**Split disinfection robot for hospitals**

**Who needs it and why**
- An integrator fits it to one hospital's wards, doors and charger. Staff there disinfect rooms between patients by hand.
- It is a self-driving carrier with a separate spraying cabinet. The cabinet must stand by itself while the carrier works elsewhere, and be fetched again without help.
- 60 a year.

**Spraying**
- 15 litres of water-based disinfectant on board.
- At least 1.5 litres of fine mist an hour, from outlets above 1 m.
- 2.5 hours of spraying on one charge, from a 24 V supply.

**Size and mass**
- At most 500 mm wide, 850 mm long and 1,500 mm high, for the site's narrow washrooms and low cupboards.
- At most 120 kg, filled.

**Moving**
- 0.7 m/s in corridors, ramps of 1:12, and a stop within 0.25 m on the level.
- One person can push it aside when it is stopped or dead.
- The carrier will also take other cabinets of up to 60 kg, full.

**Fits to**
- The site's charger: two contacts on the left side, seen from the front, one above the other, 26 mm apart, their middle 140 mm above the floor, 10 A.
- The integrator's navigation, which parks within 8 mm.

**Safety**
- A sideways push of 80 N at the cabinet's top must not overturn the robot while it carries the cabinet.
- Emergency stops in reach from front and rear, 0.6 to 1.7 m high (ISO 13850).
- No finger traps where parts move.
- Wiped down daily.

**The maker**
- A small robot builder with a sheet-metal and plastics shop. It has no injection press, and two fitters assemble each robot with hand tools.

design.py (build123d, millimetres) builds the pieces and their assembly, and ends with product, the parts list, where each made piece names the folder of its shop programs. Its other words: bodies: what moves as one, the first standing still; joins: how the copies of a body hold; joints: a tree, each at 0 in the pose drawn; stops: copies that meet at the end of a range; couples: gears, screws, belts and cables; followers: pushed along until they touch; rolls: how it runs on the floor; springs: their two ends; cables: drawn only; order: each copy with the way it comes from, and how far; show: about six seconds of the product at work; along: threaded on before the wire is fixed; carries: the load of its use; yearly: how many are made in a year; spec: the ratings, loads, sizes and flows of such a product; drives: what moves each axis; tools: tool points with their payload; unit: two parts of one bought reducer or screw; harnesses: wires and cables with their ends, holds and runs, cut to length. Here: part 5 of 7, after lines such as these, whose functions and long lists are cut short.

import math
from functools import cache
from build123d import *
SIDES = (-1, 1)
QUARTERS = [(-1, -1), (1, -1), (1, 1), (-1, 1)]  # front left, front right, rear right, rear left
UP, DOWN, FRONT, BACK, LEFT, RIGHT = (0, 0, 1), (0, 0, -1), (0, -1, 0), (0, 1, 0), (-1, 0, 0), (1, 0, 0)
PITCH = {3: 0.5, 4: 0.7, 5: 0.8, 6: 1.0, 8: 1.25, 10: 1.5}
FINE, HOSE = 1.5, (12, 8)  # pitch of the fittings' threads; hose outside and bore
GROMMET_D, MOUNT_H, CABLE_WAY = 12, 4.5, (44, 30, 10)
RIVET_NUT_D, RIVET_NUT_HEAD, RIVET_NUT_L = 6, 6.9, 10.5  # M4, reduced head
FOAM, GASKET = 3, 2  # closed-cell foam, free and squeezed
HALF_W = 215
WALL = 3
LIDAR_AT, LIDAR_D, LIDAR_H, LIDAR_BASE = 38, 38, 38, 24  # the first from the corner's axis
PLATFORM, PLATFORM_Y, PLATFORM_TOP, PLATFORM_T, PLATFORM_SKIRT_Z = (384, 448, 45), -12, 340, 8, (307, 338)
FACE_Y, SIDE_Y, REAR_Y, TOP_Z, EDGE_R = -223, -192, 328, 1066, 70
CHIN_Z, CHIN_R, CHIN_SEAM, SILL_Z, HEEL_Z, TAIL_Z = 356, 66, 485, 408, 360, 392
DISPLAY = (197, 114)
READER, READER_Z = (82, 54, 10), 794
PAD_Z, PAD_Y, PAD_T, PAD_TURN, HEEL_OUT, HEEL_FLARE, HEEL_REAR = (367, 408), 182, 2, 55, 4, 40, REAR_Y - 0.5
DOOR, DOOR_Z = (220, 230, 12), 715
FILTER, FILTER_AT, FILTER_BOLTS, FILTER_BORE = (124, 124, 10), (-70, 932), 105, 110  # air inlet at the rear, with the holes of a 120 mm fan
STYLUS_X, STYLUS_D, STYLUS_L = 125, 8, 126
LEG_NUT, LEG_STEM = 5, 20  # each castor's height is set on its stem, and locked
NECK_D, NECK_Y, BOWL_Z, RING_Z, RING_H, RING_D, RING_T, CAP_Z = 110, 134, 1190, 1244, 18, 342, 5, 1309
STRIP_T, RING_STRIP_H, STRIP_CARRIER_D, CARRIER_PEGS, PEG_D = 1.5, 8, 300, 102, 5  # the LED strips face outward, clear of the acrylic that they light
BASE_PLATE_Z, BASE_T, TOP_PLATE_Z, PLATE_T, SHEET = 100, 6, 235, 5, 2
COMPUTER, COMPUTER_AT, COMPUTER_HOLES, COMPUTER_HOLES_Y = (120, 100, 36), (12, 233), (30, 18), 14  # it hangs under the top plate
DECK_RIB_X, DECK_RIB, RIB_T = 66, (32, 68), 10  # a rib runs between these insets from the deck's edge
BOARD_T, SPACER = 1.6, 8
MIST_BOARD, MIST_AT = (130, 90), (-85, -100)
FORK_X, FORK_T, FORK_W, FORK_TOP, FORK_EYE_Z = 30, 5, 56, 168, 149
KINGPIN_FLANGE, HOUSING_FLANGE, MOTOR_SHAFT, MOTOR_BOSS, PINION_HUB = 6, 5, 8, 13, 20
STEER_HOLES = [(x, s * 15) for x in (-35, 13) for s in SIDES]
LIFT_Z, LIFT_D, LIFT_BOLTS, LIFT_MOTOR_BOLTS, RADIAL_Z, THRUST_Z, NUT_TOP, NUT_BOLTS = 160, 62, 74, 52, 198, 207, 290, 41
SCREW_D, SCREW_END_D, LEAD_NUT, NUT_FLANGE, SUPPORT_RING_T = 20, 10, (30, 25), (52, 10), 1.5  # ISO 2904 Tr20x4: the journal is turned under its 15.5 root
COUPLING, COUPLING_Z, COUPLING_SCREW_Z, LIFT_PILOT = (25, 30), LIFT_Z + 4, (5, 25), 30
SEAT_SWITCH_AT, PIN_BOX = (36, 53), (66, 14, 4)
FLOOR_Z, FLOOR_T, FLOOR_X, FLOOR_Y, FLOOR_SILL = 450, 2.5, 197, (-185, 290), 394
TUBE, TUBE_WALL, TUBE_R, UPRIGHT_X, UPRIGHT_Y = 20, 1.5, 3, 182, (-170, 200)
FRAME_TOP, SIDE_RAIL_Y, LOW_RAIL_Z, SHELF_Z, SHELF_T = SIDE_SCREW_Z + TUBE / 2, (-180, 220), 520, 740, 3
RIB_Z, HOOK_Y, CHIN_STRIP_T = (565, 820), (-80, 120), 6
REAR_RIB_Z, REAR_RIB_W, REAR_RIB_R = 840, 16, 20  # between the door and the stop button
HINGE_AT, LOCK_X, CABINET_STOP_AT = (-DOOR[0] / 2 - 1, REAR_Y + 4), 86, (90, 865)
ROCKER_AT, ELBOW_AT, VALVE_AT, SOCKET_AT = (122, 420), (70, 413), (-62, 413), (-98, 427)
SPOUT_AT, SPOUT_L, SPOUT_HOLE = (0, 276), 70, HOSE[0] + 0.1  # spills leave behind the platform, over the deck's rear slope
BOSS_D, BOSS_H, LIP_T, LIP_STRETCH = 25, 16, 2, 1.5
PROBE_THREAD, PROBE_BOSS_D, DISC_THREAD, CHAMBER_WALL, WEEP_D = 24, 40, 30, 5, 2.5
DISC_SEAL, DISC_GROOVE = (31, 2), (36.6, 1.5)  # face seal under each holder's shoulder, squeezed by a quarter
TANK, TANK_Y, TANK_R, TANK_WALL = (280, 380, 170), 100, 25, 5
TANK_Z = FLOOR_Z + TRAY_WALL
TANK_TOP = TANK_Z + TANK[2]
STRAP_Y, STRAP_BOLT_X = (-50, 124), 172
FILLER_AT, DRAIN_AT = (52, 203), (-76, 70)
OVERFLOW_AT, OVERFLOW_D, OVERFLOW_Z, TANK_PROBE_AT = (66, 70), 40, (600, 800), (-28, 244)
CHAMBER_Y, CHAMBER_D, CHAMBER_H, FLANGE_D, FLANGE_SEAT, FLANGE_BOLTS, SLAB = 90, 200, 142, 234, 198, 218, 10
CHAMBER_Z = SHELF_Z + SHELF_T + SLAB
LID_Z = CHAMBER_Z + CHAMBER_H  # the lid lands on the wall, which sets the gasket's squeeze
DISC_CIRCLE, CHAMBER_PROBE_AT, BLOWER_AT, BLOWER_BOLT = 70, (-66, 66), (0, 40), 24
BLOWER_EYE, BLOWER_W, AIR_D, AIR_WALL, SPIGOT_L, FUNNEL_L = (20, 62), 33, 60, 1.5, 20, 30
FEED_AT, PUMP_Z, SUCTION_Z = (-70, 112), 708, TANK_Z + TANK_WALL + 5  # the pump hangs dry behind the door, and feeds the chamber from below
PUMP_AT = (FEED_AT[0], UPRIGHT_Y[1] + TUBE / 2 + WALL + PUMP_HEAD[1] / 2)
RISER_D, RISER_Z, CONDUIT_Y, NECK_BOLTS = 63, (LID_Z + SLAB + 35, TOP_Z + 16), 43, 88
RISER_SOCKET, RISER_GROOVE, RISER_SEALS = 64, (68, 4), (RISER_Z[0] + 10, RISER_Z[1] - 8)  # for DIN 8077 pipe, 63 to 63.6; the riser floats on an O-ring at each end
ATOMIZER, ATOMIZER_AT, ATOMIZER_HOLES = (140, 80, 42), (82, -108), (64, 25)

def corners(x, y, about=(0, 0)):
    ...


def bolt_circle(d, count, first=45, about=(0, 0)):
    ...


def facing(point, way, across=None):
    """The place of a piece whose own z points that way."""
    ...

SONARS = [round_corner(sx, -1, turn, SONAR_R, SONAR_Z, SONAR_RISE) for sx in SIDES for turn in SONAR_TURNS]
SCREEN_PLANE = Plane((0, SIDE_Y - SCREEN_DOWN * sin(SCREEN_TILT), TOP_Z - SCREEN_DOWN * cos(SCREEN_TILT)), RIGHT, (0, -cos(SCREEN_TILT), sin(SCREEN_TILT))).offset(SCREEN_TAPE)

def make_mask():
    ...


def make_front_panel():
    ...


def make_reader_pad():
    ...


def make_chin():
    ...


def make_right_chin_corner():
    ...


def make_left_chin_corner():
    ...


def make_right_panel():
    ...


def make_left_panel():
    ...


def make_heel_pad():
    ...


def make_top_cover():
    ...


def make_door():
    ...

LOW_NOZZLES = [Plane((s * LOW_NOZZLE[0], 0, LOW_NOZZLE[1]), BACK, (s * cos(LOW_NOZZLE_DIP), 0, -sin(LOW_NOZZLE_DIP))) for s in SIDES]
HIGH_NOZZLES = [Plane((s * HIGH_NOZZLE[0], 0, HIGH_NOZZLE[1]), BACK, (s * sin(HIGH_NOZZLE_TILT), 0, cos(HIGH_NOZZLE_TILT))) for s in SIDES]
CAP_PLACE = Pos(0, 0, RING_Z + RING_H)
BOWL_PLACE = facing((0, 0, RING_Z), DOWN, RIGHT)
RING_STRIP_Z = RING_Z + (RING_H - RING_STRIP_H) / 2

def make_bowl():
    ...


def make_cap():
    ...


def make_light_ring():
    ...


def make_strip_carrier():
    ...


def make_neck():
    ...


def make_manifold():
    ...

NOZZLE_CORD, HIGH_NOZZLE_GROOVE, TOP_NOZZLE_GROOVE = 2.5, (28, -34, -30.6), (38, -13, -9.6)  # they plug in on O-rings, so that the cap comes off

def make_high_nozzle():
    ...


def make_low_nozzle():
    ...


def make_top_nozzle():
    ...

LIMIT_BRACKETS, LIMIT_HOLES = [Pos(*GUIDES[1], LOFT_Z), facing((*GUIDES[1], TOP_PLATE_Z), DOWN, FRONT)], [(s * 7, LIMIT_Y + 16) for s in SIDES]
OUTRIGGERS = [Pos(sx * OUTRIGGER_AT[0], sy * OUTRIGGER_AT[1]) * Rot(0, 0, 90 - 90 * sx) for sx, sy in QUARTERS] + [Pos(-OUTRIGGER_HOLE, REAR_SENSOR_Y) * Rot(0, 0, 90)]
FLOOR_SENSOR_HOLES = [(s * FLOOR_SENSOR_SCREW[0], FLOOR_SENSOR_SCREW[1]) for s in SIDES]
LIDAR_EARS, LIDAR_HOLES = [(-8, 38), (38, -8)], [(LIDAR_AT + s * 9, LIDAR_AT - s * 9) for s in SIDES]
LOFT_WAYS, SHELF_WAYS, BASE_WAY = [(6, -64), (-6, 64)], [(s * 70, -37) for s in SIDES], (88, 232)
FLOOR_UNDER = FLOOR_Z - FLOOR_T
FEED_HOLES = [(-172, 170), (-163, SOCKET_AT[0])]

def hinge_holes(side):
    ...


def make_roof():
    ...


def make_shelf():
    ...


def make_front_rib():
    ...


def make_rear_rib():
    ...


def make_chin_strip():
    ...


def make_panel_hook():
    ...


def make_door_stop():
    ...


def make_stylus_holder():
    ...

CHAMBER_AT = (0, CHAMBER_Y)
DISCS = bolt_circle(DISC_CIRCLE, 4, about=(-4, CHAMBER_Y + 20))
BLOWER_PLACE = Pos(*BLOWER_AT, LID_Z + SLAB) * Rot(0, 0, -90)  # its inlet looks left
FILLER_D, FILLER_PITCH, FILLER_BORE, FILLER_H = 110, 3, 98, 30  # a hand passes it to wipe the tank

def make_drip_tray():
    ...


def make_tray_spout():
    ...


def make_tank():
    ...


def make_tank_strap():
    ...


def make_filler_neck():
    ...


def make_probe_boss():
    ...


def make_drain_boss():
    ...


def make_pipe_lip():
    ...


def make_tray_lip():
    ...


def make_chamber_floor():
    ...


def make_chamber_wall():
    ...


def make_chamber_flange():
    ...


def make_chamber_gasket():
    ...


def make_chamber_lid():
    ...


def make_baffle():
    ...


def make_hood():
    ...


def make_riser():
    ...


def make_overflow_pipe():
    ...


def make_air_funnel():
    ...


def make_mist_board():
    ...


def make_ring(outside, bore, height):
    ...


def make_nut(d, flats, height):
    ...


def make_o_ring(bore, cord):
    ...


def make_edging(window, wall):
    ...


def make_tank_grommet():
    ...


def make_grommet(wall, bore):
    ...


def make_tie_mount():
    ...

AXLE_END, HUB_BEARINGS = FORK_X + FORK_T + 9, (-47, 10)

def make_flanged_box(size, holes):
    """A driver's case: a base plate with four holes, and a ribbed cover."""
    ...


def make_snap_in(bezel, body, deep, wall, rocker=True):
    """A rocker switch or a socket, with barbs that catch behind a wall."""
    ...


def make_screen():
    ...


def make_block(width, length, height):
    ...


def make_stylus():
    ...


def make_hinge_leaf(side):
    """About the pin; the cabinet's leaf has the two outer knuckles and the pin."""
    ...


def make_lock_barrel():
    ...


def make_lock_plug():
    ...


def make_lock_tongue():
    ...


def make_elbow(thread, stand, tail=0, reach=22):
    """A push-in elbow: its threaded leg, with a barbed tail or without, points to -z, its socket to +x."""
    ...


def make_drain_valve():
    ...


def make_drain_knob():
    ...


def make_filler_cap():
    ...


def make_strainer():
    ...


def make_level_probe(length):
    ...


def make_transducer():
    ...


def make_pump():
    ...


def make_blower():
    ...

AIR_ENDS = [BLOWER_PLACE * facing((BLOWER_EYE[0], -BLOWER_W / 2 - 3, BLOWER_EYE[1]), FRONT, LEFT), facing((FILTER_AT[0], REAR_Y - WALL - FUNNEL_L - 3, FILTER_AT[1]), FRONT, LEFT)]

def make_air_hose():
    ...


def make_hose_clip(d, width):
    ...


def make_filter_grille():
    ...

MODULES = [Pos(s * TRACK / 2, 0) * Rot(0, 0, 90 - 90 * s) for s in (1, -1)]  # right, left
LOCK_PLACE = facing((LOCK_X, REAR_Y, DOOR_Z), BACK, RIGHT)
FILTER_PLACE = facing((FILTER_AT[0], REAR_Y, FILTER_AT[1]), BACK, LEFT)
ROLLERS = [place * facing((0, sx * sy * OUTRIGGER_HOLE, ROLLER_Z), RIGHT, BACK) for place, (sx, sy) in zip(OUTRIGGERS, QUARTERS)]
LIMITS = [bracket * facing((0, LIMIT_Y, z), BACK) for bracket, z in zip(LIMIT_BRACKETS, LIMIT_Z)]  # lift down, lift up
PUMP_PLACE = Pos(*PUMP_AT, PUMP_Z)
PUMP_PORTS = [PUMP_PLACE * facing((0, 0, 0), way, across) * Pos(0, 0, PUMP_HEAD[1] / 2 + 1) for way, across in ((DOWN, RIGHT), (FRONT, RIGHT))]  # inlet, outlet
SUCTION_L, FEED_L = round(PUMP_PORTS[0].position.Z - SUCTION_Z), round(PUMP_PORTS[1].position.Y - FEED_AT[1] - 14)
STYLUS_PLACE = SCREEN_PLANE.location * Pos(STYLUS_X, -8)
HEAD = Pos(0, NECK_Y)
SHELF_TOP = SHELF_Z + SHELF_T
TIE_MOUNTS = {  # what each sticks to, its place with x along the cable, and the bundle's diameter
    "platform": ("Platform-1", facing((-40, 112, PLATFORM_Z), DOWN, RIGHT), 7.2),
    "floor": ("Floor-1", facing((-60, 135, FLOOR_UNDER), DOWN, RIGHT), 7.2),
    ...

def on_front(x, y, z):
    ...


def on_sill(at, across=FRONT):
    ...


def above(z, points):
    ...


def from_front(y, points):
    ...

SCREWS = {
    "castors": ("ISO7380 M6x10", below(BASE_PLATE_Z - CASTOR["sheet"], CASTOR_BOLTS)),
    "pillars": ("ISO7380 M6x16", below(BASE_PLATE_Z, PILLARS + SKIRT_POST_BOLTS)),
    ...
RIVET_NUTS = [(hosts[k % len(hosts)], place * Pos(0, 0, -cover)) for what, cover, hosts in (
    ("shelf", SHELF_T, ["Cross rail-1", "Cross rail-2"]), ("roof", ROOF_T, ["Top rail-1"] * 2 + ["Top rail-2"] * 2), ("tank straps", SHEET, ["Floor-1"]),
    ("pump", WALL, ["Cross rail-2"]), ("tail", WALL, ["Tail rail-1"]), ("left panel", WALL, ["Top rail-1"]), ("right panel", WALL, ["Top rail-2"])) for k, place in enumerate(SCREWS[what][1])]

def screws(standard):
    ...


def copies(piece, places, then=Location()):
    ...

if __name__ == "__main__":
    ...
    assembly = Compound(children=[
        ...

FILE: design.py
        on_sill(ROCKER_AT) * make_snap_in((25, 33), (22, 30), 16, FLOOR_T),  # Cabinet switch-1
        on_sill(SOCKET_AT) * make_snap_in((24, 17), (19, 12), 14, FLOOR_T, False),  # Service socket-1
        on_sill(ELBOW_AT) * make_elbow(10, 9, 18),  # Sill elbow-1
        on_sill(VALVE_AT, BACK) * make_drain_valve(),  # Drain valve-1
        on_sill(VALVE_AT, BACK) * make_drain_knob(),  # Drain knob-1
        *copies(make_nut(12, 18, 6), [on_sill(at) * Pos(0, 0, -FLOOR_T - 6) for at in (ELBOW_AT, VALVE_AT)] + above(PLATFORM_TOP, [SEAT_SWITCH_AT])),  # Bulkhead nut
        facing((-FLOOR_X - 9, VALVE_AT[0] + 14, VALVE_AT[1]), BACK) * make_ring(*HOSE, ELBOW_AT[0] - VALVE_AT[0] - 28),  # Drain hose-1
        *copies(make_grommet(FLOOR_T, 9.4), above(FLOOR_UNDER, FEED_HOLES)),  # Floor grommet
        Pos(0, TANK_Y, FLOOR_Z) * make_drip_tray(),  # Drip tray-1
        Pos(*SPOUT_AT, TANK_Z - SPOUT_L) * make_tray_spout(),  # Tray spout-1
        Pos(0, 0, TANK_Z) * make_tank(),  # Tank-1
        Pos(*DRAIN_AT, TANK_Z - BOSS_H) * make_drain_boss(),  # Drain boss-1

        Pos(*DRAIN_AT, FLOOR_Z - LIP_T) * make_tray_lip(),  # Tray lip-1
        facing((*DRAIN_AT, TANK_Z - BOSS_H), DOWN, LEFT) * make_elbow(12, TANK_Z - BOSS_H - ELBOW_AT[1]),  # Tank elbow-1
        facing((10 - FLOOR_X, *ELBOW_AT), RIGHT) * make_ring(*HOSE, FLOOR_X + DRAIN_AT[0] - 24),  # Tank hose-1
        facing((15 - FLOOR_X, *ELBOW_AT), RIGHT, BACK) * make_hose_clip(HOSE[0], 7),  # Tank hose clip-1
        *copies(make_tank_strap(), [Pos(0, y) for y in STRAP_Y]),  # Tank strap
        Pos(*FILLER_AT, TANK_TOP) * make_filler_neck(),  # Filler neck-1
        Pos(*FILLER_AT, TANK_TOP + FILLER_H) * make_strainer(),  # Strainer-1
        Pos(*FILLER_AT, TANK_TOP + FILLER_H + 1) * make_filler_cap(),  # Filler cap-1
        Pos(*TANK_PROBE_AT, TANK_TOP) * make_probe_boss(),  # Probe boss-1
        Pos(*PUMP_AT, TANK_TOP) * make_tank_grommet(),  # Tank grommet-1
        Pos(*OVERFLOW_AT, TANK_TOP) * make_pipe_lip(),  # Pipe lip-1
        Pos(*TANK_PROBE_AT, TANK_TOP + SLAB) * make_level_probe(160),  # Tank probe-1
        Pos(0, 0, SHELF_Z) * make_shelf(),  # Shelf-1
        *copies(make_edging(CABLE_WAY, SHELF_T), above(SHELF_Z, SHELF_WAYS)),  # Shelf edging
        Pos(0, 0, SHELF_TOP) * make_chamber_floor(),  # Chamber floor-1
        Pos(*CHAMBER_AT, CHAMBER_Z) * make_chamber_wall(),  # Chamber wall-1
        Pos(0, 0, LID_Z - GASKET - SLAB) * make_chamber_flange(),  # Chamber flange-1
        Pos(0, 0, LID_Z - GASKET) * make_chamber_gasket(),  # Chamber gasket-1
        Pos(0, 0, LID_Z) * make_chamber_lid(),  # Chamber lid-1
        Pos(0, NECK_Y - 4, LID_Z) * make_baffle(),  # Baffle-1
        Pos(0, NECK_Y, LID_Z + SLAB) * make_hood(),  # Hood-1
        Pos(0, NECK_Y, RISER_Z[0]) * make_riser(),  # Riser-1
        Pos(*OVERFLOW_AT, OVERFLOW_Z[0]) * make_overflow_pipe(),  # Overflow pipe-1
        PUMP_PLACE * make_pump(),  # Pump-1
        PUMP_PORTS[0] * make_ring(*HOSE, SUCTION_L),  # Suction hose-1
        PUMP_PORTS[1] * make_ring(*HOSE, FEED_L),  # Feed hose-1
        *copies(make_hose_clip(HOSE[0], 7), PUMP_PORTS, Pos(0, 0, 3)),  # Pump hose clip
        facing((*FEED_AT, SHELF_TOP), DOWN, BACK) * make_elbow(SLAB, SHELF_TOP - PUMP_Z),  # Feed elbow-1
        *copies(make_transducer(), above(SHELF_TOP, DISCS)),  # Transducer
        *copies(make_o_ring(*DISC_SEAL), above(SHELF_TOP - DISC_GROOVE[1] / 2, DISCS)),  # Transducer seal
        Pos(*CHAMBER_PROBE_AT, LID_Z + SLAB) * make_level_probe(125),  # Chamber probe-1
        BLOWER_PLACE * make_blower(),  # Blower-1
        make_air_hose(),  # Air hose-1
        *copies(make_hose_clip(AIR_D + 2 * AIR_WALL, 9), AIR_ENDS, Pos(0, 0, 4)),  # Air hose clip
        on_front(FILTER_AT[0], REAR_Y - WALL, FILTER_AT[1]) * make_air_funnel(),  # Air funnel-1
        FILTER_PLACE * make_filter_grille(),  # Filter grille-1
        FILTER_PLACE * make_ring(FILTER_BORE + 6, 0, FILTER[2] - 2),  # Filter mat-1
        Pos(*ATOMIZER_AT, SHELF_TOP) * make_flanged_box(ATOMIZER, ATOMIZER_HOLES),  # Atomizer driver-1
        Pos(*MIST_AT, SHELF_TOP + SPACER) * make_mist_board(),  # Mist board-1
        *copies(make_tie_mount(), [place for _, place, _ in TIE_MOUNTS.values()]),  # Tie mount
        make_mask(),  # Mask-1
        make_front_panel(),  # Front panel-1
        *copies(make_front_rib(), [Pos(0, 0, z - RIB_T / 2) for z in RIB_Z]),  # Front rib
        on_front(0, FACE_Y, READER_Z) * make_reader_pad(),  # Reader pad-1
        facing((0, FACE_Y + WALL, READER_Z - 4), BACK, LEFT) * make_block(64, 42, 8),  # Card reader-1
        make_chin(),  # Chin-1
        on_front(0, FACE_Y + WALL + CHIN_STRIP_T, CHIN_SEAM) * make_chin_strip(),  # Chin strip-1
        make_right_chin_corner(),  # Right chin corner-1
        make_left_chin_corner(),  # Left chin corner-1
        SCREEN_PLANE.location * make_screen(),  # Touchscreen-1
        SCREEN_PLANE.location * Pos(0, 0, 1) * make_block(*DISPLAY, 1),  # Display-1
        STYLUS_PLACE * make_stylus_holder(),  # Stylus holder-1
        STYLUS_PLACE * facing((0, -53, STYLUS_D / 2 + 3), BACK) * make_stylus(),  # Stylus-1
        make_right_panel(),  # Right panel-1
        make_left_panel(),  # Left panel-1
        *copies(make_panel_hook(), [facing((s * (HALF_W - WALL), y + s * RIB_T / 2, LOW_RAIL_Z + TUBE / 2), (0, -s, 0), (s, 0, 0)) for s in SIDES for y in HOOK_Y]),  # Panel hook
        *copies(make_heel_pad(), [facing((s * (HALF_W + HEEL_OUT - EDGE_R), HEEL_REAR - EDGE_R, sum(PAD_Z) / 2), (0, 0, s), (s, 0, 0)) for s in SIDES]),  # Heel pad
        make_roof(),  # Roof-1
        make_top_cover(),  # Top cover-1
        Pos(0, 0, REAR_RIB_Z - RIB_T / 2) * make_rear_rib(),  # Rear rib-1
        on_front(0, REAR_Y, DOOR_Z) * make_door(),  # Door-1
        on_front(DOOR[0] / 2 + 6, REAR_Y - WALL, DOOR_Z) * make_door_stop(),  # Door stop-1
        Pos(*HINGE_AT, DOOR_Z) * make_hinge_leaf(-1),  # Hinge fixed leaf-1
        Pos(*HINGE_AT, DOOR_Z) * make_hinge_leaf(1),  # Hinge door leaf-1
        *copies(make_nut(4, 7, 5), from_front(REAR_Y - WALL, hinge_holes(-1) + hinge_holes(1))),  # Hinge nut
        LOCK_PLACE * make_lock_barrel(),  # Lock barrel-1
        LOCK_PLACE * make_lock_plug(),  # Lock plug-1
        LOCK_PLACE * make_lock_tongue(),  # Lock tongue-1
        HEAD * make_neck(),  # Neck-1
        *copies(make_o_ring(RISER_D, 3), [HEAD * Pos(0, 0, z) for z in RISER_SEALS]),  # Riser seal
        HEAD * BOWL_PLACE * make_bowl(),  # Bowl-1
        HEAD * make_manifold(),  # Manifold-1
        HEAD * Pos(0, 0, RING_Z) * make_light_ring(),  # Light ring-1
        HEAD * Pos(0, 0, RING_STRIP_Z) * make_strip_carrier(),  # Strip carrier-1
        HEAD * Pos(0, 0, RING_STRIP_Z) * make_ring(STRIP_CARRIER_D + 2 * STRIP_T, STRIP_CARRIER_D, RING_STRIP_H),  # Ring strip-1
        HEAD * CAP_PLACE * make_cap(),  # Cap-1
        *copies(make_high_nozzle(), [HEAD * plane.location for plane in HIGH_NOZZLES]),  # High nozzle
        *copies(make_low_nozzle(), [HEAD * plane.location for plane in LOW_NOZZLES]),  # Low nozzle
        HEAD * Pos(0, 0, CAP_Z) * make_top_nozzle(),  # Top nozzle-1
        HEAD * Pos(0, 0, CAP_Z + sum(TOP_NOZZLE_GROOVE[1:]) / 2) * make_o_ring(TOP_NOZZLE_GROOVE[0], NOZZLE_CORD),  # Top nozzle seal-1
        *copies(make_o_ring(HIGH_NOZZLE_GROOVE[0], NOZZLE_CORD), [HEAD * plane.offset(sum(HIGH_NOZZLE_GROOVE[1:]) / 2).location for plane in HIGH_NOZZLES]),  # High nozzle seal
        *screws("ISO7380 M3x6"),  # Button screw M3x6
        *screws("ISO7380 M3x8"),  # Button screw M3x8
        *screws("ISO7380 M3x12"),  # Button screw M3x12
        *screws("ISO7380 M4x6"),  # Button screw M4x6
        *screws("ISO7380 M4x8"),  # Button screw M4x8
        *screws("ISO7380 M4x10"),  # Button screw M4x10
        *screws("ISO7380 M4x12"),  # Button screw M4x12
        *screws("ISO7380 M4x16"),  # Button screw M4x16
        *screws("ISO7380 M5x8"),  # Button screw M5x8
        *screws("ISO7380 M5x10"),  # Button screw M5x10
        *screws("ISO7380 M5x12"),  # Button screw M5x12
        *screws("ISO7380 M5x16"),  # Button screw M5x16
        *screws("ISO7380 M5x20"),  # Button screw M5x20
        *screws("ISO7380 M5x25"),  # Button screw M5x25
        *screws("ISO7380 M5x35"),  # Button screw M5x35
        *screws("ISO7380 M6x10"),  # Button screw M6x10
        *screws("ISO7380 M6x12"),  # Button screw M6x12
        *screws("ISO7380 M6x16"),  # Button screw M6x16
        *screws("ISO7380 M6x20"),  # Button screw M6x20
        *screws("ISO7380 M8x20"),  # Button screw M8x20
        *screws("ISO4762 M4x6"),  # Cap screw M4x6
        *screws("ISO10642 M5x60"),  # Countersunk screw M5x60
        *screws("ISO10642 M6x20"),  # Countersunk screw M6x20
        *screws("TAPPING 2.9x9.5"),  # Tapping screw 2.9x9.5
        *screws("TAPPING 4.2x13"),  # Tapping screw 4.2x13
        *screws("TAPPING 4.2x16"),  # Tapping screw 4.2x16
        *screws("TAPPING 4.2x22"),  # Tapping screw 4.2x22
        *screws("TAPPING 4.2x32"),  # Tapping screw 4.2x32
    ])


# ---------------------------------------------------------------- pieces

STEEL, ALU, ALU_SHEET, STAINLESS = "mild steel S235", "aluminium 6061-T6", "aluminium 5052-H32", "stainless steel 303"
WHITE, GREY, BLACK, CYAN = "#f2f2f0", "#8b8e9b", "#121316", "#12d8f4"
MADE = [
    (STEEL, "zinc steel", "Base plate, Top plate, Battery strap, Battery gate, Bridge, Fork, Limit bracket, Hold down head"),
    ("structural steel S355", "grey paint", "Spine"),
    (STEEL, "grey paint", "Deck plate, Deck foot, Battery tray, Tray end"),
    (STEEL, f"{WHITE} paint", "Floor, Web, Upright, Top rail, Low rail, Cross rail, Tail rail, Contact hanger, Keeper, Leg plate, Leg, Leg brace, Leg rail, Leg rung, Leg plug, Tank strap, Release lever"),
    ("steel C45", "blackened steel", "Kingpin, Steering gear, Pinion"),
    (STAINLESS, "stainless steel", "Guide rod, Locating pin"),
    ("stainless steel 304", "stainless steel", "Spring seat, Release shaft, Release cam"),
    ("hardened shaft steel", "ground steel", "Spring rod"),
    ("spring steel", "blackened steel", "Spring"),
    (ALU, "aluminium", "Pillar, Skirt post, Steering housing, Lift housing, Nut tube, Hold down post"),
    (ALU_SHEET, "aluminium", "Platform, Shelf, Roof, Outrigger"),
    ("brass C360", "nickel", "Charge contact"),
    ("phosphor bronze", "bronze", "Bush"),
    ("acetal (POM)", "black plastic", "Foot, Release block"),
    ("rubber EPDM", "black rubber", "Stop ring, Pipe lip, Tray lip"),
    ("foam", "black rubber", "Chamber gasket, Battery pad"),  # closed-cell EPDM
    ("rubber EPDM", "#9b9892 plastic", "Bumper"),
    ("ABS", f"{WHITE} plastic", "Skirt, Right skirt, Seam tongue, Hatch, Charge frame, Deck cover, Deck rib, Front panel, Front rib, Reader pad, Chin, Chin strip, Right panel, Left panel, Panel hook, Top cover, Door, Door stop, Bowl, Cap, Strip carrier"),
    ("ABS", f"{BLACK} plastic", "Band, Right band, Platform skirt, Drip tray, Tray spout, Air funnel"),
    ("ABS", f"{GREY} plastic", "Mask, Heel pad"),
    ("ABS", "#b9bec4 plastic", "Ledge"),
    ("acrylic", f"{CYAN} plastic", "Light band, Eye lens"),
    ("acrylic", "#6f9bff plastic", "Light ring"),
    ("acrylic", "#6b6866 plastic", "Corner lens"),
    ("acrylic", "#a9a9a9 plastic", "Dock window"),
    ("acrylic", f"{BLACK} plastic", "Visor, Side window"),
    ("PA12", f"{WHITE} paint", "Post front, Post back, Neck, Manifold, Charge pad, Stylus holder"),
    ("PA12", f"{GREY} paint", "Right chin corner, Left chin corner"),
    ("PA12", "black plastic", "Lidar seat, Gear guard"),
    ("PVC", f"{WHITE} plastic", "High nozzle, Low nozzle, Top nozzle"),
    ("HDPE", "#e6e9e2 plastic", "Tank, Filler neck, Probe boss, Drain boss"),
    ("PP", "#d9d6c8 plastic", "Chamber floor, Chamber wall, Chamber flange, Chamber lid, Baffle, Hood, Riser, Overflow pipe"),
    ("FR4", "green plastic", "Power board, Motion board, Mist board, Eye board"),
    ("ABS", f"{WHITE} plastic", "Deck liner, Rear rib"),
]
SCREW_KINDS = {"ISO7380": "Button screw", "ISO4762": "Cap screw", "ISO10642": "Countersunk screw", "TAPPING": "Tapping screw"}


def screw_piece(standard):
    kind, size = standard.split()
    return f"{SCREW_KINDS[kind]} {size}"


def threads(male, d, z0, z1, at=((0, 0),), pitch=None):
    return [{"male": male, "d": d, "pitch": pitch or PITCH[d], "from": [x, y, z0], "to": [x, y, z1]} for x, y in at]


def unit(sold_as, *parts):
    """A bought unit; each part is its name, material, finish, grams and, if it has any, threads."""
    return {name: {"bought": sold_as, "material": material, "finish": finish, "grams": grams, **({"threads": tapped[0]} if tapped else {})} for name, material, finish, grams, *tapped in parts}


PIECES = {
    **{name: {"folder": name.lower().replace(" ", "_"), "material": material, "finish": finish} for material, finish, names in MADE for name in names.split(", ")},
    **{screw_piece(standard): {"bought": standard, "material": "stainless steel 304", "finish": "stainless steel"} for standard, _ in SCREWS.values()},
    "Set screw": {"bought": "ISO4026 M4x6"},
    "Axle nut": {"bought": "ISO4035 M14x1.5"},
    "Bulkhead nut": {"bought": "ISO4035 M12x1.5"},
    "Hinge nut": {"bought": "ISO10511 M4"},
    "Contact nut": {"bought": "ISO10511 M3"},
    "Roller nut": {"bought": "ISO7040 M8"},
    "Leg nut": {"bought": "ISO4035 M10"},
    "Lever washer": {"bought": "ISO7093 M5"},
    "Steering bearing inner": {"bought": "BEARING 6805"},
    "Steering bearing outer": {"bought": "BEARING 6805"},
    "Lift bearing inner": {"bought": "BEARING 6802"},
    "Lift bearing outer": {"bought": "BEARING 6802"},
    "Riser seal": {"bought": "ORING 63x3", "material": "rubber EPDM"},
    "Top nozzle seal": {"bought": "ORING 38x2.5", "material": "rubber EPDM"},
    "High nozzle seal": {"bought": "ORING 28x2.5", "material": "rubber EPDM"},
    "Transducer seal": {"bought": "ORING 31x2", "material": "rubber EPDM"},
    **{f"{name} edging": {"bought": f"flexible grommet strip for a {wall} mm edge, {length} long", "material": "LDPE", "finish": "black plastic", "grams": round(length / 90, 1), "flexible": True}
       for name, wall, length in (("Long", PLATE_T, 435), ("Short", PLATE_T, 130), ("Shelf", SHELF_T, 130))},
    "Kingpin circlip": {"bought": "shaft circlip DIN 471 25 x 1.2", "material": "spring steel", "finish": "blackened steel", "grams": 2, "flexible": True},
    "Lift circlip": {"bought": "shaft circlip DIN 471 15 x 1", "material": "spring steel", "finish": "blackened steel", "grams": 0.7, "flexible": True},
    "Rod circlip": {"bought": "shaft circlip DIN 471 16 x 1", "material": "spring steel", "finish": "blackened steel", "grams": 0.7, "flexible": True},
    **unit("hardened dowel pin 5 m6 x 12, steel, ISO 8734", ("Gear dowel", "steel", "ground steel", 1.8)),
    **unit("hardened dowel pin 5 m6 x 16, steel, ISO 8734", ("Stop dowel", "steel", "ground steel", 2.4)),
    **unit("blind rivet nut M4, reduced head, sheet 0.5-3, steel", ("Rivet nut", "steel", "zinc steel", 1.1, threads(False, 4, -6, -RIVET_NUT_L))),
    **unit("weld stud M8 x 16, ISO 13918", ("Weld stud", STEEL, "steel", 6, threads(True, 8, 0, -16))),
    **unit("support ring DIN 988 S 15 x 21 x 1.5, hardened", ("Support ring", "spring steel", "ground steel", 2)),
    **unit("mudguard washer M6, 25 x 1.5", ("Stop washer", "steel", "zinc steel", 5.4)),
    **unit("panel nut M16 x 1", ("Panel nut", "brass", "nickel", 4, threads(False, 16, 0, 4, pitch=1))),
    **unit("hexagon standoff M3 x 8, male and female", ("Spacer", "brass", "brass", 1.6, threads(True, 3, 0, -5) + threads(False, 3, SPACER, SPACER - 6))),
    **unit("self-adhesive polyurethane bumper 16 x 8", ("Board support", "polyurethane", "black rubber", 1.8)),  # takes the push on the sockets
    **unit("nylon snap-in strain relief bush 12 x 6 for a 5 mm wall", ("Fork grommet", "PA6", "black plastic", 0.6)),
    **unit("nylon snap-in cable grommet 12 x 9 for a 2.5 mm wall", ("Floor grommet", "PA6", "black plastic", 0.5)),
    **unit("nylon snap-in cable grommet 12 x 9 for a 6 mm wall", ("Base grommet", "PA6", "black plastic", 0.6)),
    **unit("rubber grommet 16 x 12 for a 5 mm wall, EPDM", ("Tank grommet", "rubber EPDM", "black rubber", 1.7)),
    **unit("self-adhesive cable tie mount 19 x 19", ("Tie mount", "PA6", "white plastic", 1)),
    **unit("swivel castor for hospital floors, 75 x 25 grey rubber wheel, top plate with four M6 holes, 60 kg", ("Castor plate", "steel", "zinc steel", 140), ("Castor fork", "steel", "zinc steel", 170), ("Castor wheel", "rubber", "grey", 95)),
    **unit("swivel castor, stem M10 x 20, 38 x 18 polyurethane, 30 kg", ("Leg castor stem", "steel", "chrome", 53, threads(True, 10, 0, LEG_STEM)), ("Leg castor fork", "steel", "chrome", 55), ("Leg castor wheel", "polyurethane", "#45474c plastic", 20)),
    **unit("anti-tip roller 50 x 12, nylon, on a stud M8 x 16, 60 kg", ("Roller stud", "steel", "zinc steel", 15, threads(True, 8, 0, -16)), ("Roller", "PA6", "grey plastic", 25)),
    **unit("linear ball bush LMK16LUU, 16 x 28 x 70, square flange, sealed", ("Ball bush", "bearing steel 100Cr6", "ground steel", 190)),
    **unit("brushless hub servo motor wheel 140 mm, 24 V 150 W, 6 N m, 15 N m peak, Hall sensors, 1024-line encoder and spring-applied brake 6 N m, 10 W",
           ("Hub axle", "steel", "steel", 115, threads(True, 14, FORK_X + FORK_T, AXLE_END, pitch=1.5)), ("Hub stator", "electrical steel", "steel", 980), ("Hub winding", "copper", "copper", 450), ("Hub encoder", "FR4", "green plastic", 12),
           ("Hub bearing", "steel", "steel", 30), ("Hub magnets", "neodymium magnet", "nickel", 170), ("Hub rim", "steel", "blackened steel", 1020), ("Hub cover", "aluminium", "aluminium", 100), ("Tyre", "rubber", "black rubber", 220),
           ("Hub brake", "steel", "zinc steel", 620), ("Hub brake disc", "phenolic laminate", "brown plastic", 25)),
    **unit("worm gear motor 24 V 30 rpm, 1.8 N m, 0.6 A, 58 x 40, shaft 8 mm, with encoder", ("Steering motor", "zinc alloy", "zinc alloy", 400, threads(False, 4, 0, 7, STEER_HOLES)), ("Steering motor shaft", "steel", "steel", 15)),
    **unit("planetary gear motor 42 mm, 24 V 35 W, 90 rpm, 2.2 N m, with encoder", ("Lift motor", "steel", "nickel", 640), ("Lift motor shaft", "steel", "steel", 15)),
    **unit("lead screw Tr20x4 with its end turned to 15 and 10, and bronze flange nut", ("Lead screw", "steel", "steel", 170), ("Lead nut", "bronze", "bronze", 215, threads(False, 5, 0, -NUT_FLANGE[1], bolt_circle(NUT_BOLTS, 4)))),
    **unit("jaw coupling 25 x 30, bores 8 and 10, for set screws M4, 5 N m, 10 N m peak",
           ("Coupling", "aluminium", "aluminium", 30, [{"male": False, "d": 4, "pitch": PITCH[4], "from": [0, COUPLING[0] / 2, z], "to": [0, d / 2, z]} for d, z in zip((MOTOR_SHAFT, SCREW_END_D), COUPLING_SCREW_Z)])),
    **unit("thrust ball bearing 51102, 15 x 28 x 9", ("Thrust bearing seat", "bearing steel 100Cr6", "ground steel", 8.9), ("Thrust bearing balls", "bearing steel 100Cr6", "bright steel", 6), ("Thrust bearing runner", "bearing steel 100Cr6", "ground steel", 9.1)),
    **unit("lithium-ion battery pack 24 V 35 Ah with BMS protection, thermistor, CAN gauge and XT60 socket", ("Battery", "PVC", "#27508c plastic", 6200)),
    **unit("two-channel brushless servo driver 24 V (18 to 36 V), 15 A a channel, CAN, with stop input and two regulated brake outputs", ("Wheel driver", "aluminium", "black paint", 380)),
    **unit("fanless computer 24 V 20 W (9 to 36 V) with Wi-Fi radio, CAN, USB and serial ports", ("Computer", "aluminium", "dark grey paint", 620, threads(False, 4, 0, 8, corners(*COMPUTER_HOLES, (0, COMPUTER_HOLES_Y))))),
    **unit("nine-axis inertial sensor module 5 V 0.2 W", ("Inertial unit", "aluminium", "red paint", 25)),
    **unit("planar lidar 12 m, 5 V 1 W", ("Lidar", "PC", "#14213d plastic", 48, threads(False, 3, 0, 6, [(x - LIDAR_AT, y - LIDAR_AT) for x, y in LIDAR_HOLES]))),
    **unit("ultrasonic range sensor 16 mm, 5 V 0.05 W", ("Sonar", "ABS", "black plastic", 5)),
    **unit("depth camera module, USB 5 V 2 W", ("Depth camera", "PC", f"{BLACK} plastic", 60)),
    **unit("infrared range sensor bar 5 V 0.3 W", ("Range bar", "PC", f"{BLACK} plastic", 16)),
    **unit("ultrasonic sensor pair module 5 V 0.1 W", ("Sonar pair", "ABS", "black plastic", 12)),
    **unit("docking camera module, USB 5 V 1 W", ("Docking camera", "PC", f"{BLACK} plastic", 30)),
    **unit("flat push button 16 mm, 1 NO, 24 V 0.5 A", ("Start button", "PC", "#e6e6e4 plastic", 5, threads(True, 16, 0, -10, pitch=1))),
    **unit("emergency stop button 16 mm, 30 mm head, twist release, 2 NC, 24 V 3 A", ("Stop button", "PA6", "red plastic", 16, threads(True, 16, 0, -10, pitch=1))),
    **unit("rocker switch with thermal breaker 32 V 25 A, snap-in 22 x 30", ("Main switch", "PA6", "black plastic", 22)),
    **unit("rocker switch 24 V 16 A, snap-in 22 x 30", ("Cabinet switch", "PA6", "#a3203a plastic", 14)),
    **unit("USB-A panel socket 5 V, snap-in, with lead", ("Service socket", "PA6", "black plastic", 8)),
    **unit("inductive proximity sensor M8, flush, 2 mm range, NPN open collector, 5 to 30 V", ("Limit switch", "brass", "nickel", 12, threads(True, 8, 0, -18, pitch=1))),
    **unit("sealed plunger switch M12, 1 NC with positive opening after 1 mm of its 4 mm travel, 24 V 3 A",
           ("Seat switch", "brass", "nickel", 26, threads(True, 12, 0, 8, pitch=FINE)), ("Seat plunger", "stainless steel 303", "stainless steel", 4)),
    **unit("multizone time-of-flight sensor 24 V 0.4 W (7 to 30 V), sealed, CAN in and out with switchable termination",
           ("Floor sensor", "PC", "black plastic", 9, [{"male": False, "d": 3, "pitch": PITCH[3], "from": [0, y, z], "to": [6, y, z]} for y, z in FLOOR_SENSOR_HOLES])),
    **unit("pressure-sensitive switch pad 50 x 40, 1 NO, 24 V 0.1 A, self-adhesive", ("Bumper switch", "PET", "black plastic", 4)),
    **unit("infrared docking beacon receiver 24 V 0.2 W (10 to 30 V), open collector", ("Dock receiver", "PC", "black plastic", 6)),
    **unit("spring-pin contact block, 6 poles, 7 mm stroke, 24 V 10 A", ("Deck contacts", "PBT", "black plastic", 32), ("Contact pins", "brass", "gold", 12)),
    **unit("contact pad block, 6 poles, 24 V 10 A", ("Cabinet contacts", "PBT", "black plastic", 28)),
    **unit("cyan COB LED strip 5 mm, 24 V 4 W, self-adhesive back", ("Light strip", "polyimide", "white plastic", 14)),
    **unit("blue COB LED strip 8 mm, 24 V 5 W, sealed, self-adhesive back", ("Ring strip", "polyimide", "white plastic", 18)),
    **unit("red LED lamp module 24 V 0.5 W (10 to 30 V), with clear adhesive on its lit face", ("Corner lamp", "PC", "red plastic", 5)),
    **unit("touch panel computer 9 inch, 24 V 8 W", ("Touchscreen", "PC", "#101c30 plastic", 480), ("Display", "glass", "#8fe9f7 plastic", 55)),
    **unit("RFID card reader module 5 V 0.3 W", ("Card reader", "ABS", "black plastic", 20)),
    **unit("touch stylus", ("Stylus", "ABS", f"{WHITE} plastic", 7)),
    **unit("push-in bulkhead elbow with barbed tail, PP, 12 mm hose", ("Sill elbow", "PP", "#c9cbcc plastic", 8, threads(True, 12, 0, -10, pitch=1.5))),
    **unit("push-in elbow, PP, M12 x 1.5 with seal, 12 mm hose", ("Tank elbow", "PP", "#c9cbcc plastic", 9, threads(True, 12, 0, -12, pitch=1.5))),
    **unit("quarter-turn drain valve, PP, panel mount, 12 mm hose", ("Drain valve", "PP", "black plastic", 12, threads(True, 12, 0, -10, pitch=1.5)), ("Drain knob", "PP", "black plastic", 8)),
    **unit("clear PU hose 12 x 8, 104 long", ("Drain hose", "TPU", "#b4b6b2 plastic", 8)),
    **unit("clear PU hose 12 x 8, 97 long", ("Tank hose", "TPU", "#b4b6b2 plastic", 6)),
    **unit(f"clear PU hose 12 x 8, {SUCTION_L} long", ("Suction hose", "TPU", "#b4b6b2 plastic", 17)),
    **unit(f"clear PU hose 12 x 8, {FEED_L} long", ("Feed hose", "TPU", "#b4b6b2 plastic", 6)),
    **unit("spring band hose clip 12, 7 wide", ("Pump hose clip", "stainless steel 304", "stainless steel", 2)),
    **unit("ear hose clip 12, 7 wide", ("Tank hose clip", "stainless steel 304", "stainless steel", 2)),
    **unit("flexible air hose 60 mm, TPE, 340 long", ("Air hose", "TPE", "black rubber", 95)),
    **unit("worm drive hose clip 50 to 70, 9 wide, DIN 3017", ("Air hose clip", "stainless steel 304", "stainless steel", 18)),
    **unit("fan filter 120 x 120 with clip-on grille and G3 mat", ("Filter grille", "ABS", f"{WHITE} plastic", 48), ("Filter mat", "foam", "grey", 3)),
    **unit("screw cap M110 x 3, HDPE, with liner", ("Filler cap", "HDPE", "blue plastic", 56, threads(False, FILLER_D, -14, 0, pitch=FILLER_PITCH))),
    **unit("filler strainer basket 97 mm, PP", ("Strainer", "PP", "white plastic", 19)),
    **unit("level probe with two reed floats, PP, with gasket and M8 socket, 160 mm, 24 V 0.5 A", ("Tank probe", "PP", "white plastic", 30, threads(True, PROBE_THREAD, 0, -SLAB, pitch=FINE))),
    **unit("level probe with two reed floats, PP, with gasket, 125 mm, 24 V 0.5 A", ("Chamber probe", "PP", "white plastic", 28, threads(True, PROBE_THREAD, 0, -SLAB, pitch=FINE))),
    **unit("ultrasonic atomizer disc 25 mm, 1.7 MHz, 34 V 25 W, in a sealed finned holder M30 with O-ring groove and M8 socket", ("Transducer", "stainless steel 316", "stainless steel", 85, threads(True, DISC_THREAD, 0, SLAB, pitch=FINE))),
    **unit("self-priming diaphragm pump 24 V 5 W, 0.6 l/min, PP and EPDM, with Superseal socket", ("Pump", "PP", "black plastic", 120)),
    **unit("long push-in elbow, PP, M12 x 1.5 with seal, 12 mm hose", ("Feed elbow", "PP", "#c9cbcc plastic", 11, threads(True, 12, 0, -SLAB, pitch=FINE))),
    **unit("waterproof centrifugal blower 97 x 33 with inlet spigot, outlet flange and gasket, 24 V 12 W", ("Blower", "PBT", "black plastic", 190)),
    **unit("four-channel atomizer driver with step-up converter, 24 V 110 W, sealed", ("Atomizer driver", "aluminium", "aluminium", 480)),
    **unit("aluminium torque hinge 180 mm", ("Hinge fixed leaf", "aluminium", "aluminium", 42), ("Hinge door leaf", "aluminium", "aluminium", 32)),
    **unit("quarter-turn cam lock 16 mm with wing knob", ("Lock barrel", "zinc alloy", "chrome", 12, threads(True, 16, -WALL, -9, pitch=1)), ("Lock plug", "zinc alloy", "chrome", 12, threads(False, 4, -11, -1))),
    **unit("cranked tongue for a cam lock, 32 mm", ("Lock tongue", "steel", "zinc steel", 7)),
}


# ---------------------------------------------------------------- bodies, joins and joints


def named(piece, *numbers):
    """Copies by number; one number n stands for 1 to n."""
    return [f"{piece}-{k}" for k in (range(1, numbers[0] + 1) if len(numbers) == 1 else numbers)]


def nth(k, pieces):
    return [f"{piece}-{k}" for piece in pieces.split(", ")]


def pair(piece, k):
    return named(piece, 2 * k - 1, 2 * k)


def screwed(*sets):
    names, count = {}, {}
    for what, (standard, places) in SCREWS.items():
        first = count.get(standard, 0)
        count[standard] = first + len(places)
        names[what] = [f"{screw_piece(standard)}-{first + k + 1}" for k in range(len(places))]
    return [name for what in sets for name in names[what]]


def mounts(host):
    return [f"Tie mount-{k}" for k, (on, _, _) in enumerate(TIE_MOUNTS.values(), 1) if on == host]


def point(place, *local):
    return tuple((place * Pos(*local)).position) if local else tuple(place.position)


def axis(place):
    return tuple(round(v, 6) for v in place.z_axis.direction)


def put(names, way=None, travel=None, **more):
    return {"put": [names] if isinstance(names, str) else names, **({"from": way, "travel": travel} if way else {}), **more}


def fasten(what):
    standard, places = SCREWS[what]
    return put(screwed(what), axis(places[0]), float(standard.split("x")[1]) + 3)


def aside(name, steps, way=None, travel=None, **more):
    return [{"group": name, "steps": steps}, put(f"@{name}", way, travel, **more)]


def taken(steps):
    return [name for step in steps for name in (taken(step["steps"]) if "group" in step else step["put"]) if name[0] != "@"]


def hub_fixed(k):
    return nth(k, "Hub axle, Hub stator, Hub winding, Hub encoder, Hub brake")


def hub_turning(k):
    return nth(k, "Hub rim, Hub magnets, Hub brake disc, Hub cover, Tyre") + pair("Hub bearing", k)


def rod_steps(n):
    """Each spring is closed in by hand on the bench, against 43 N."""
    lower = [put(f"Spring rod-{n}"), put(f"Rod circlip-{n}", DOWN, 30), put(f"Spring seat-{n}", UP, 110), put(f"Stop ring-{n}", UP, 110)]
    upper = [put(f"Spring seat-{n + 4}"), put(f"Stop ring-{n + 4}", DOWN, 10)]
    return [*aside(f"rod {n}", lower, DOWN, 100), put(f"Spring-{n}", UP, 90), *aside(f"spring seat {n}", upper, UP, 15), put(f"Rod circlip-{n + 4}", UP, 10)]


def module_steps(k):
    out, inward = (RIGHT, LEFT) if k == 1 else (LEFT, RIGHT)
    fork = [put(f"Kingpin-{k}"), put(f"Steering gear-{k}", DOWN, 20), put(f"Gear dowel-{k}", DOWN, 15), put(nth(k, "Gear guard, Fork"), DOWN, 20), fasten(f"fork {k}"),
            put(f"Fork grommet-{k}", inward, 15), put(hub_fixed(k) + hub_turning(k), out, 90), put(f"Axle nut-{k}", inward, 15)]
    return [put(f"Bridge-{k}"), put(pair("Ball bush", k), DOWN, 75), fasten(f"bushes {k}"), put(f"Steering housing-{k}", UP, 15), put(pair("Stop dowel", k), UP, 20), fasten(f"housing {k}"),
            put(nth(2 * k - 1, "Steering bearing inner, Steering bearing outer"), DOWN, 20), put(nth(2 * k, "Steering bearing inner, Steering bearing outer"), UP, 20),
            put(nth(k, "Steering motor, Steering motor shaft"), UP, 30), fasten(f"steering motor {k}"), put(f"Pinion-{k}", DOWN, 25), put(f"Set screw-{k}", out, 12),
            *aside(f"fork {k}", fork, DOWN, 110), put(f"Kingpin circlip-{k}", UP, 10), fasten(f"guard {k}"), *rod_steps(2 * k - 1), *rod_steps(2 * k)]


def outrigger_steps(k):
    out = tuple(round(v) for v in OUTRIGGERS[k - 1].x_axis.direction)
    roller = [put(nth(k, "Roller stud, Roller"), out, 20), put(f"Roller nut-{k}", tuple(-v for v in out), 15)] if k <= len(ROLLERS) else []
    return aside(f"outrigger {k}", [put(f"Outrigger-{k}"), put(f"Floor sensor-{k}", out, 10), fasten(f"floor sensor {k}"), *roller], DOWN, 20)


def cover_steps(k, skirt, band, side):
    """One half of the carrier's covers."""
    return [put(skirt), put(band, UP, 20), put(f"Seam tongue-{k}", (0, -side, 0), 10), put(f"Ledge-{k}", UP, 20), put(f"Light band-{k}", UP, 20),
            *(step for n, (sx, sy) in enumerate(QUARTERS, 1) if sx == side for step in (
                put(f"Corner lens-{n}", (sx, sy, 0), 25), put(f"Corner lamp-{n}", (-sx, -sy, 0), 25), put(f"Bumper switch-{n}", (sx, sy / 2, 0), 15), put(f"Bumper-{n}", (sx, sy / 2, 0), 40)))]


LEFT_COVER_STEPS = [
    *cover_steps(1, "Skirt-1", "Band-1", -1), put("Dock window-1", FRONT, 10), put("Side window-1", LEFT, 10), put("Dock receiver-1", BACK, 10), put("Dock receiver-2", RIGHT, 10),
    put("Charge pad-1", LEFT, 15), put("Charge frame-1", RIGHT, 15), fasten("charge pad"), put(named("Charge contact", 2), LEFT, 15), fasten("charge leads")]
RELEASE_STEPS = [put("Release shaft-1"), put("Release cam-1", RIGHT, 145), put("Release cam-2", LEFT, 30), put("Release block-1", RIGHT, 140), put("Release block-2", LEFT, 25)]
LIFT_STEPS = [
    put("Lift housing-1"), put(nth(1, "Lift bearing inner, Lift bearing outer"), DOWN, 50), put(nth(1, "Thrust bearing seat, Thrust bearing balls, Thrust bearing runner"), UP, 45), put("Support ring-1", UP, 35),
    put(nth(1, "Lead screw, Lead nut"), UP, 70), put("Lift circlip-1", DOWN, 45), put("Coupling-1", DOWN, 40), put(nth(1, "Lift motor, Lift motor shaft"), DOWN, 30), fasten("lift motor"), put(named("Set screw", 3, 4), BACK, 32)]

TOP_STEPS = [
    put("Top plate-1"), put(named("Short edging", 2) + ["Long edging-1"] + mounts("Top plate-1"), UP, 10), put("Light strip-1", (-1, -1, 0), 15), put("Light strip-2", (1, 1, 0), 15),
    put(named("Bush", 4), UP, 45), fasten("lift bushes"), *aside("lift", LIFT_STEPS, UP, 200), fasten("lift"),
    *(step for k, bracket, limit in zip((1, 2), LIMIT_BRACKETS, LIMITS) for step in (put(f"Limit bracket-{k}", axis(bracket), 10), fasten(f"limit bracket {k}"), put(f"Limit switch-{k}", axis(limit), 25))),
    put("Computer-1", DOWN, 20), fasten("computer"), put(named("Hold down post", 2), UP, 20), fasten("hold-down posts"),
    put(named("Spacer", 5, 6, 7, 8) + named("Board support", 2), UP, 10), put("Motion board-1", UP, 20), fasten("motion board"), put("Inertial unit-1", UP, 10), fasten("inertial unit"),
    *(step for k in (1, 2) for step in aside(f"lidar {k}", [put(f"Lidar seat-{k}"), put(f"Lidar-{k}", UP, 50), fasten(f"lidar {k}")], UP, 30)), fasten("lidar seats")]
POST_STEPS = [
    put("Post front-1"), put("Visor-1", FRONT, 10), put(named("Eye lens", 2), FRONT, 10), put("Eye board-1", BACK, 40), fasten("eye board"), put(nth(1, "Depth camera, Range bar, Sonar pair"), BACK, 45),
    put(nth(1, "Start button, Docking camera"), FRONT, 25), put("Panel nut-4", BACK, 40)]
DECK_STEPS = [
    put("Deck plate-1"), put(named("Deck foot", 4), DOWN, 20), put("Spine-1", DOWN, 330),
    *aside("deck cover", [put("Deck cover-1"), put("Deck liner-1", DOWN, 60), put(named("Deck rib", 4), DOWN, 60), *(put(f"Sonar-{k}", axis(plane.location), 20) for k, plane in enumerate(SONARS, 1))], UP, 330), fasten("deck cover"),
    *aside("post", POST_STEPS, FRONT, 60)]
PLATFORM_STEPS = [
    put("Platform-1"), put("Platform skirt-1", DOWN, 20), put(named("Locating pin", 2), UP, 15), put(nth(1, "Deck contacts, Contact pins"), UP, 25), fasten("deck contacts"),
    put(nth(1, "Seat switch, Seat plunger"), DOWN, 30), put("Bulkhead nut-3", UP, 20), put(mounts("Platform-1"), DOWN, 10)]
CARRIER_STEPS = [
    put("Base plate-1"), *(put(nth(k, "Castor plate, Castor fork, Castor wheel"), DOWN, 20) for k in range(1, 5)), fasten("castors"),
    put(named("Pillar", 8) + named("Skirt post", 6), UP, 20), fasten("pillars"), put("Base grommet-1", UP, 15), put(mounts("Base plate-1"), DOWN, 10),
    *(step for k in range(1, len(OUTRIGGERS) + 1) for step in outrigger_steps(k)), fasten("outriggers"),
    put("Battery strap-1", UP, 140), fasten("battery strap"), put("Battery pad-1", DOWN, 10),
    *aside("battery tray", [put("Battery tray-1"), put("Tray end-1", UP, 70), put(named("Battery pad", 6)[1:], UP, 70)], DOWN, 80), fasten("battery tray"),
    put("Wheel driver-1", UP, 140), fasten("driver"), put(named("Spacer", 4) + named("Board support", 3, 4), UP, 10), put("Power board-1", UP, 130), fasten("power board"),
    *aside("release", RELEASE_STEPS, UP, 140), fasten("release"), *aside("right module", module_steps(1), UP, 240), *aside("left module", module_steps(2), UP, 240), fasten("spring rods"),
    *aside("top plate", TOP_STEPS, UP, 210), fasten("top plate"),
    put("Battery-1", FRONT, 220), *aside("battery gate", [put("Battery gate-1"), put("Battery pad-7", BACK, 10)], FRONT, 40), fasten("battery gate"),
    *aside("deck", DECK_STEPS, UP, 60), fasten("deck"), fasten("spine"),
    *aside("post back", [put("Post back-1"), put("Stop button-1", RIGHT, 35), put("Panel nut-1", LEFT, 30)], path=[[0, 0, 16], [0, 60, 0]]), fasten("post"),
    put("Nut tube-1", UP, 50), put(named("Guide rod", 4), UP, 130), *aside("platform", PLATFORM_STEPS, UP, 140), fasten("lead nut"), fasten("guide rods"),
    *(put(f"Stop washer-{k}", path=[[0, 0, -15], [100 * sx, 0, 0]]) for k, (sx, _) in enumerate(QUARTERS, 1)), fasten("guide stops"), put(named("Hold down head", 2), UP, 20), fasten("hold-down heads"),
    *aside("right cover", cover_steps(2, "Right skirt-1", "Right band-1", 1), RIGHT, 380), fasten("skirt right"), *aside("left cover", LEFT_COVER_STEPS, LEFT, 380), fasten("skirt left"),
    put("Release lever-1", RIGHT, 15), put("Lever washer-1", RIGHT, 10), fasten("release lever"), *aside("hatch", [put("Hatch-1"), put("Main switch-1", BACK, 25)], BACK, 25), fasten("hatch")]


def leg_steps(k):
    out, across = (FRONT, RIGHT) if k == 1 else (BACK, LEFT)
    return [put(f"Leg plate-{k}"), put(f"Leg-{k}", out, 20), put(nth(k, "Leg rail, Leg rung"), across, 20), put(f"Leg brace-{k}", (across[0], 0, 1.4), 25), put(pair("Leg plug", k), DOWN, 25),
            *(step for n in (2 * k - 1, 2 * k) for step in aside(f"leg castor {n}", [put(nth(n, "Leg castor stem, Leg castor fork, Leg castor wheel")), put(f"Leg nut-{n}", UP, 25)], DOWN, 20))]


def panel_steps(k, name, side):
    return aside(name.lower(), [put(f"{name}-1"), put(pair("Panel hook", k), (-side, 0, 0), 70), put(f"Heel pad-{k}", (side, 0, 0), 40)], path=[[0, 0, 9], [90 * side, 0, 0]]) + [fasten(name.lower())]


def nozzle_steps(name, k, way, travel):
    return aside(f"{name.lower()} {k}", [put(f"{name}-{k}"), put(f"{name} seal-{k}", tuple(-v for v in way), 10)], way, travel)


TANK_STEPS = [put("Tank-1"), put(nth(1, "Filler neck, Probe boss, Tank grommet"), UP, 10), put("Drain boss-1", DOWN, 10), put("Strainer-1", UP, 50), put("Filler cap-1", UP, 20), put("Tank probe-1", UP, 170)]
CHAMBER_STEPS = [
    put("Chamber floor-1"), put("Overflow pipe-1", DOWN, 70), put("Pipe lip-1", DOWN, 55), put("Chamber wall-1", UP, 70), put("Chamber flange-1", UP, 20), put("Feed elbow-1", DOWN, 15),
    *(step for k in range(1, 5) for step in aside(f"transducer {k}", [put(f"Transducer-{k}"), put(f"Transducer seal-{k}", UP, 15)], DOWN, 20))]
LID_STEPS = [put("Chamber lid-1"), put("Baffle-1", DOWN, 10), put("Hood-1", UP, 10), put("Riser seal-1", UP, 15), put("Riser-1", UP, 25), put("Chamber probe-1", UP, 130), put("Blower-1", UP, 20), fasten("blower"),
             put("Air hose clip-1", LEFT, 100)]
FRONT_STEPS = [
    put("Mask-1"), put(named("Front rib", 2), BACK, 50), put("Front panel-1", FRONT, 70), put("Reader pad-1", FRONT, 10), put("Card reader-1", BACK, 50), put(mounts("Front rib-2"), UP, 10), put("Chin strip-1", BACK, 20),
    *aside("chin", [put("Chin-1"), put("Right chin corner-1", RIGHT, 20), put("Left chin corner-1", LEFT, 20)], DOWN, 30), fasten("front panel"),
    put(nth(1, "Touchscreen, Display"), axis(SCREEN_PLANE.location), 30), put("Stylus holder-1", axis(SCREEN_PLANE.location), 10), put("Stylus-1", tuple(SCREEN_PLANE.y_dir), 60)]
DOOR_STEPS = [put("Door-1"), put(nth(1, "Lock barrel, Lock plug"), BACK, 20), put("Panel nut-3", FRONT, 15)]
ROOF_STEPS = [
    put("Top cover-1"), put("Roof-1", DOWN, 20), put(mounts("Roof-1"), DOWN, 10), put(nth(1, "Door stop, Rear rib"), FRONT, 10), *aside("door", DOOR_STEPS, BACK, 20), put(nth(1, "Hinge fixed leaf, Hinge door leaf"), BACK, 10), fasten("hinge"),
    put(named("Hinge nut", 4), FRONT, 10), put("Lock tongue-1", FRONT, 10), fasten("lock"), put("Stop button-2", BACK, 35), put("Panel nut-2", FRONT, 30),
    put("Air funnel-1", FRONT, 15), put(nth(1, "Filter grille, Filter mat"), BACK, 15), fasten("filter"), put("Air hose clip-2", FRONT, SPIGOT_L),
    *aside("head", [put("Neck-1"), put("Riser seal-2", DOWN, 15), *(put(f"Low nozzle-{k}", axis(plane.location), 10) for k, plane in enumerate(LOW_NOZZLES, 1)), put("Bowl-1", UP, 40), put("Manifold-1", UP, 60),
                    put("Strip carrier-1", UP, 70), put("Ring strip-1", UP, 70), put("Light ring-1", UP, 70), put("Cap-1", UP, 60),
                    *nozzle_steps("Top nozzle", 1, UP, 25), *(step for k, plane in enumerate(HIGH_NOZZLES, 1) for step in nozzle_steps("High nozzle", k, axis(plane.location), 45))], UP, 20),
    fasten("neck")]
CABINET_STEPS = [
    put("Floor-1"), put(named("Web", 2) + nth(1, "Contact hanger, Keeper, Weld stud"), DOWN, 70), put(named("Upright", 4) + ["Tail rail-1"], UP, 20), put(named("Cross rail", 2), UP, 270),
    put(nth(1, "Top rail, Low rail"), LEFT, 20), put(nth(2, "Top rail, Low rail"), RIGHT, 20),
    *(put([f"Rivet nut-{k}" for k, (_, place) in enumerate(RIVET_NUTS, 1) if axis(place) == way], way, 15) for way in (UP, BACK, LEFT, RIGHT)),
    *aside("front legs", leg_steps(1), FRONT, 30), fasten("legs 1"), *aside("rear legs", leg_steps(2), BACK, 160), fasten("legs 2"),
    put(nth(1, "Cabinet switch, Service socket, Sill elbow"), LEFT, 25), put(nth(1, "Drain valve, Drain knob"), LEFT, 20), put(named("Bulkhead nut", 2), RIGHT, 26), put("Drain hose-1", in_place="threaded"),
    put(named("Foot", 5), DOWN, 70), fasten("feet"), put("Cabinet contacts-1", DOWN, 25), fasten("cabinet contacts"), put(named("Contact nut", 2), UP, 10), put(named("Floor grommet", 2), UP, 10), put(mounts("Floor-1"), DOWN, 10),
    put("Drip tray-1", path=[[0, 0, 25], [0, 440, 0]]), put(nth(1, "Tray lip, Tray spout"), DOWN, 10), *aside("tank", TANK_STEPS, path=[[0, 0, 26 + BOSS_H], [0, 430, 0]]),
    put("Tank elbow-1", DOWN, 15), put("Tank hose clip-1", RIGHT, 20), put("Tank hose-1", in_place="threaded"), put(named("Tank strap", 2), UP, 530), fasten("tank straps"),
    put("Shelf-1", UP, 240), fasten("shelf"), put(named("Shelf edging", 2), UP, 10), put(mounts("Shelf-1"), DOWN, 10), *aside("chamber", CHAMBER_STEPS, UP, 400), fasten("chamber"),
    *aside("pump", [put("Pump-1"), *(put(f"Pump hose clip-{k}", axis(port), 15) for k, port in enumerate(PUMP_PORTS, 1)), put("Feed hose-1", FRONT, 15)], BACK, 210), fasten("pump"),
    put("Suction hose-1", in_place="threaded"), put("Chamber gasket-1", UP, 90), *aside("chamber lid", LID_STEPS, UP, 200), fasten("chamber lid"),
    put("Atomizer driver-1", UP, 240), fasten("atomizer driver"), put(named("Spacer", 9, 10, 11, 12), UP, 10), put("Mist board-1", UP, 230), fasten("mist board"),
    *aside("front", FRONT_STEPS, path=[[0, -45, 0], [0, -40, 70]]), fasten("front"), *aside("roof", ROOF_STEPS, UP, 700), fasten("roof"), fasten("tail"),
    *(put(screw, path=[[0, -35, 0], [60 * s, 0, 0]]) for s, screw in zip(SIDES, screwed("rear rib"))),
    put("Air hose-1", in_place="threaded"), *panel_steps(1, "Left panel", -1), *panel_steps(2, "Right panel", 1)]

WHEELS = list(zip((1, 2), ("right", "left"), MODULES))
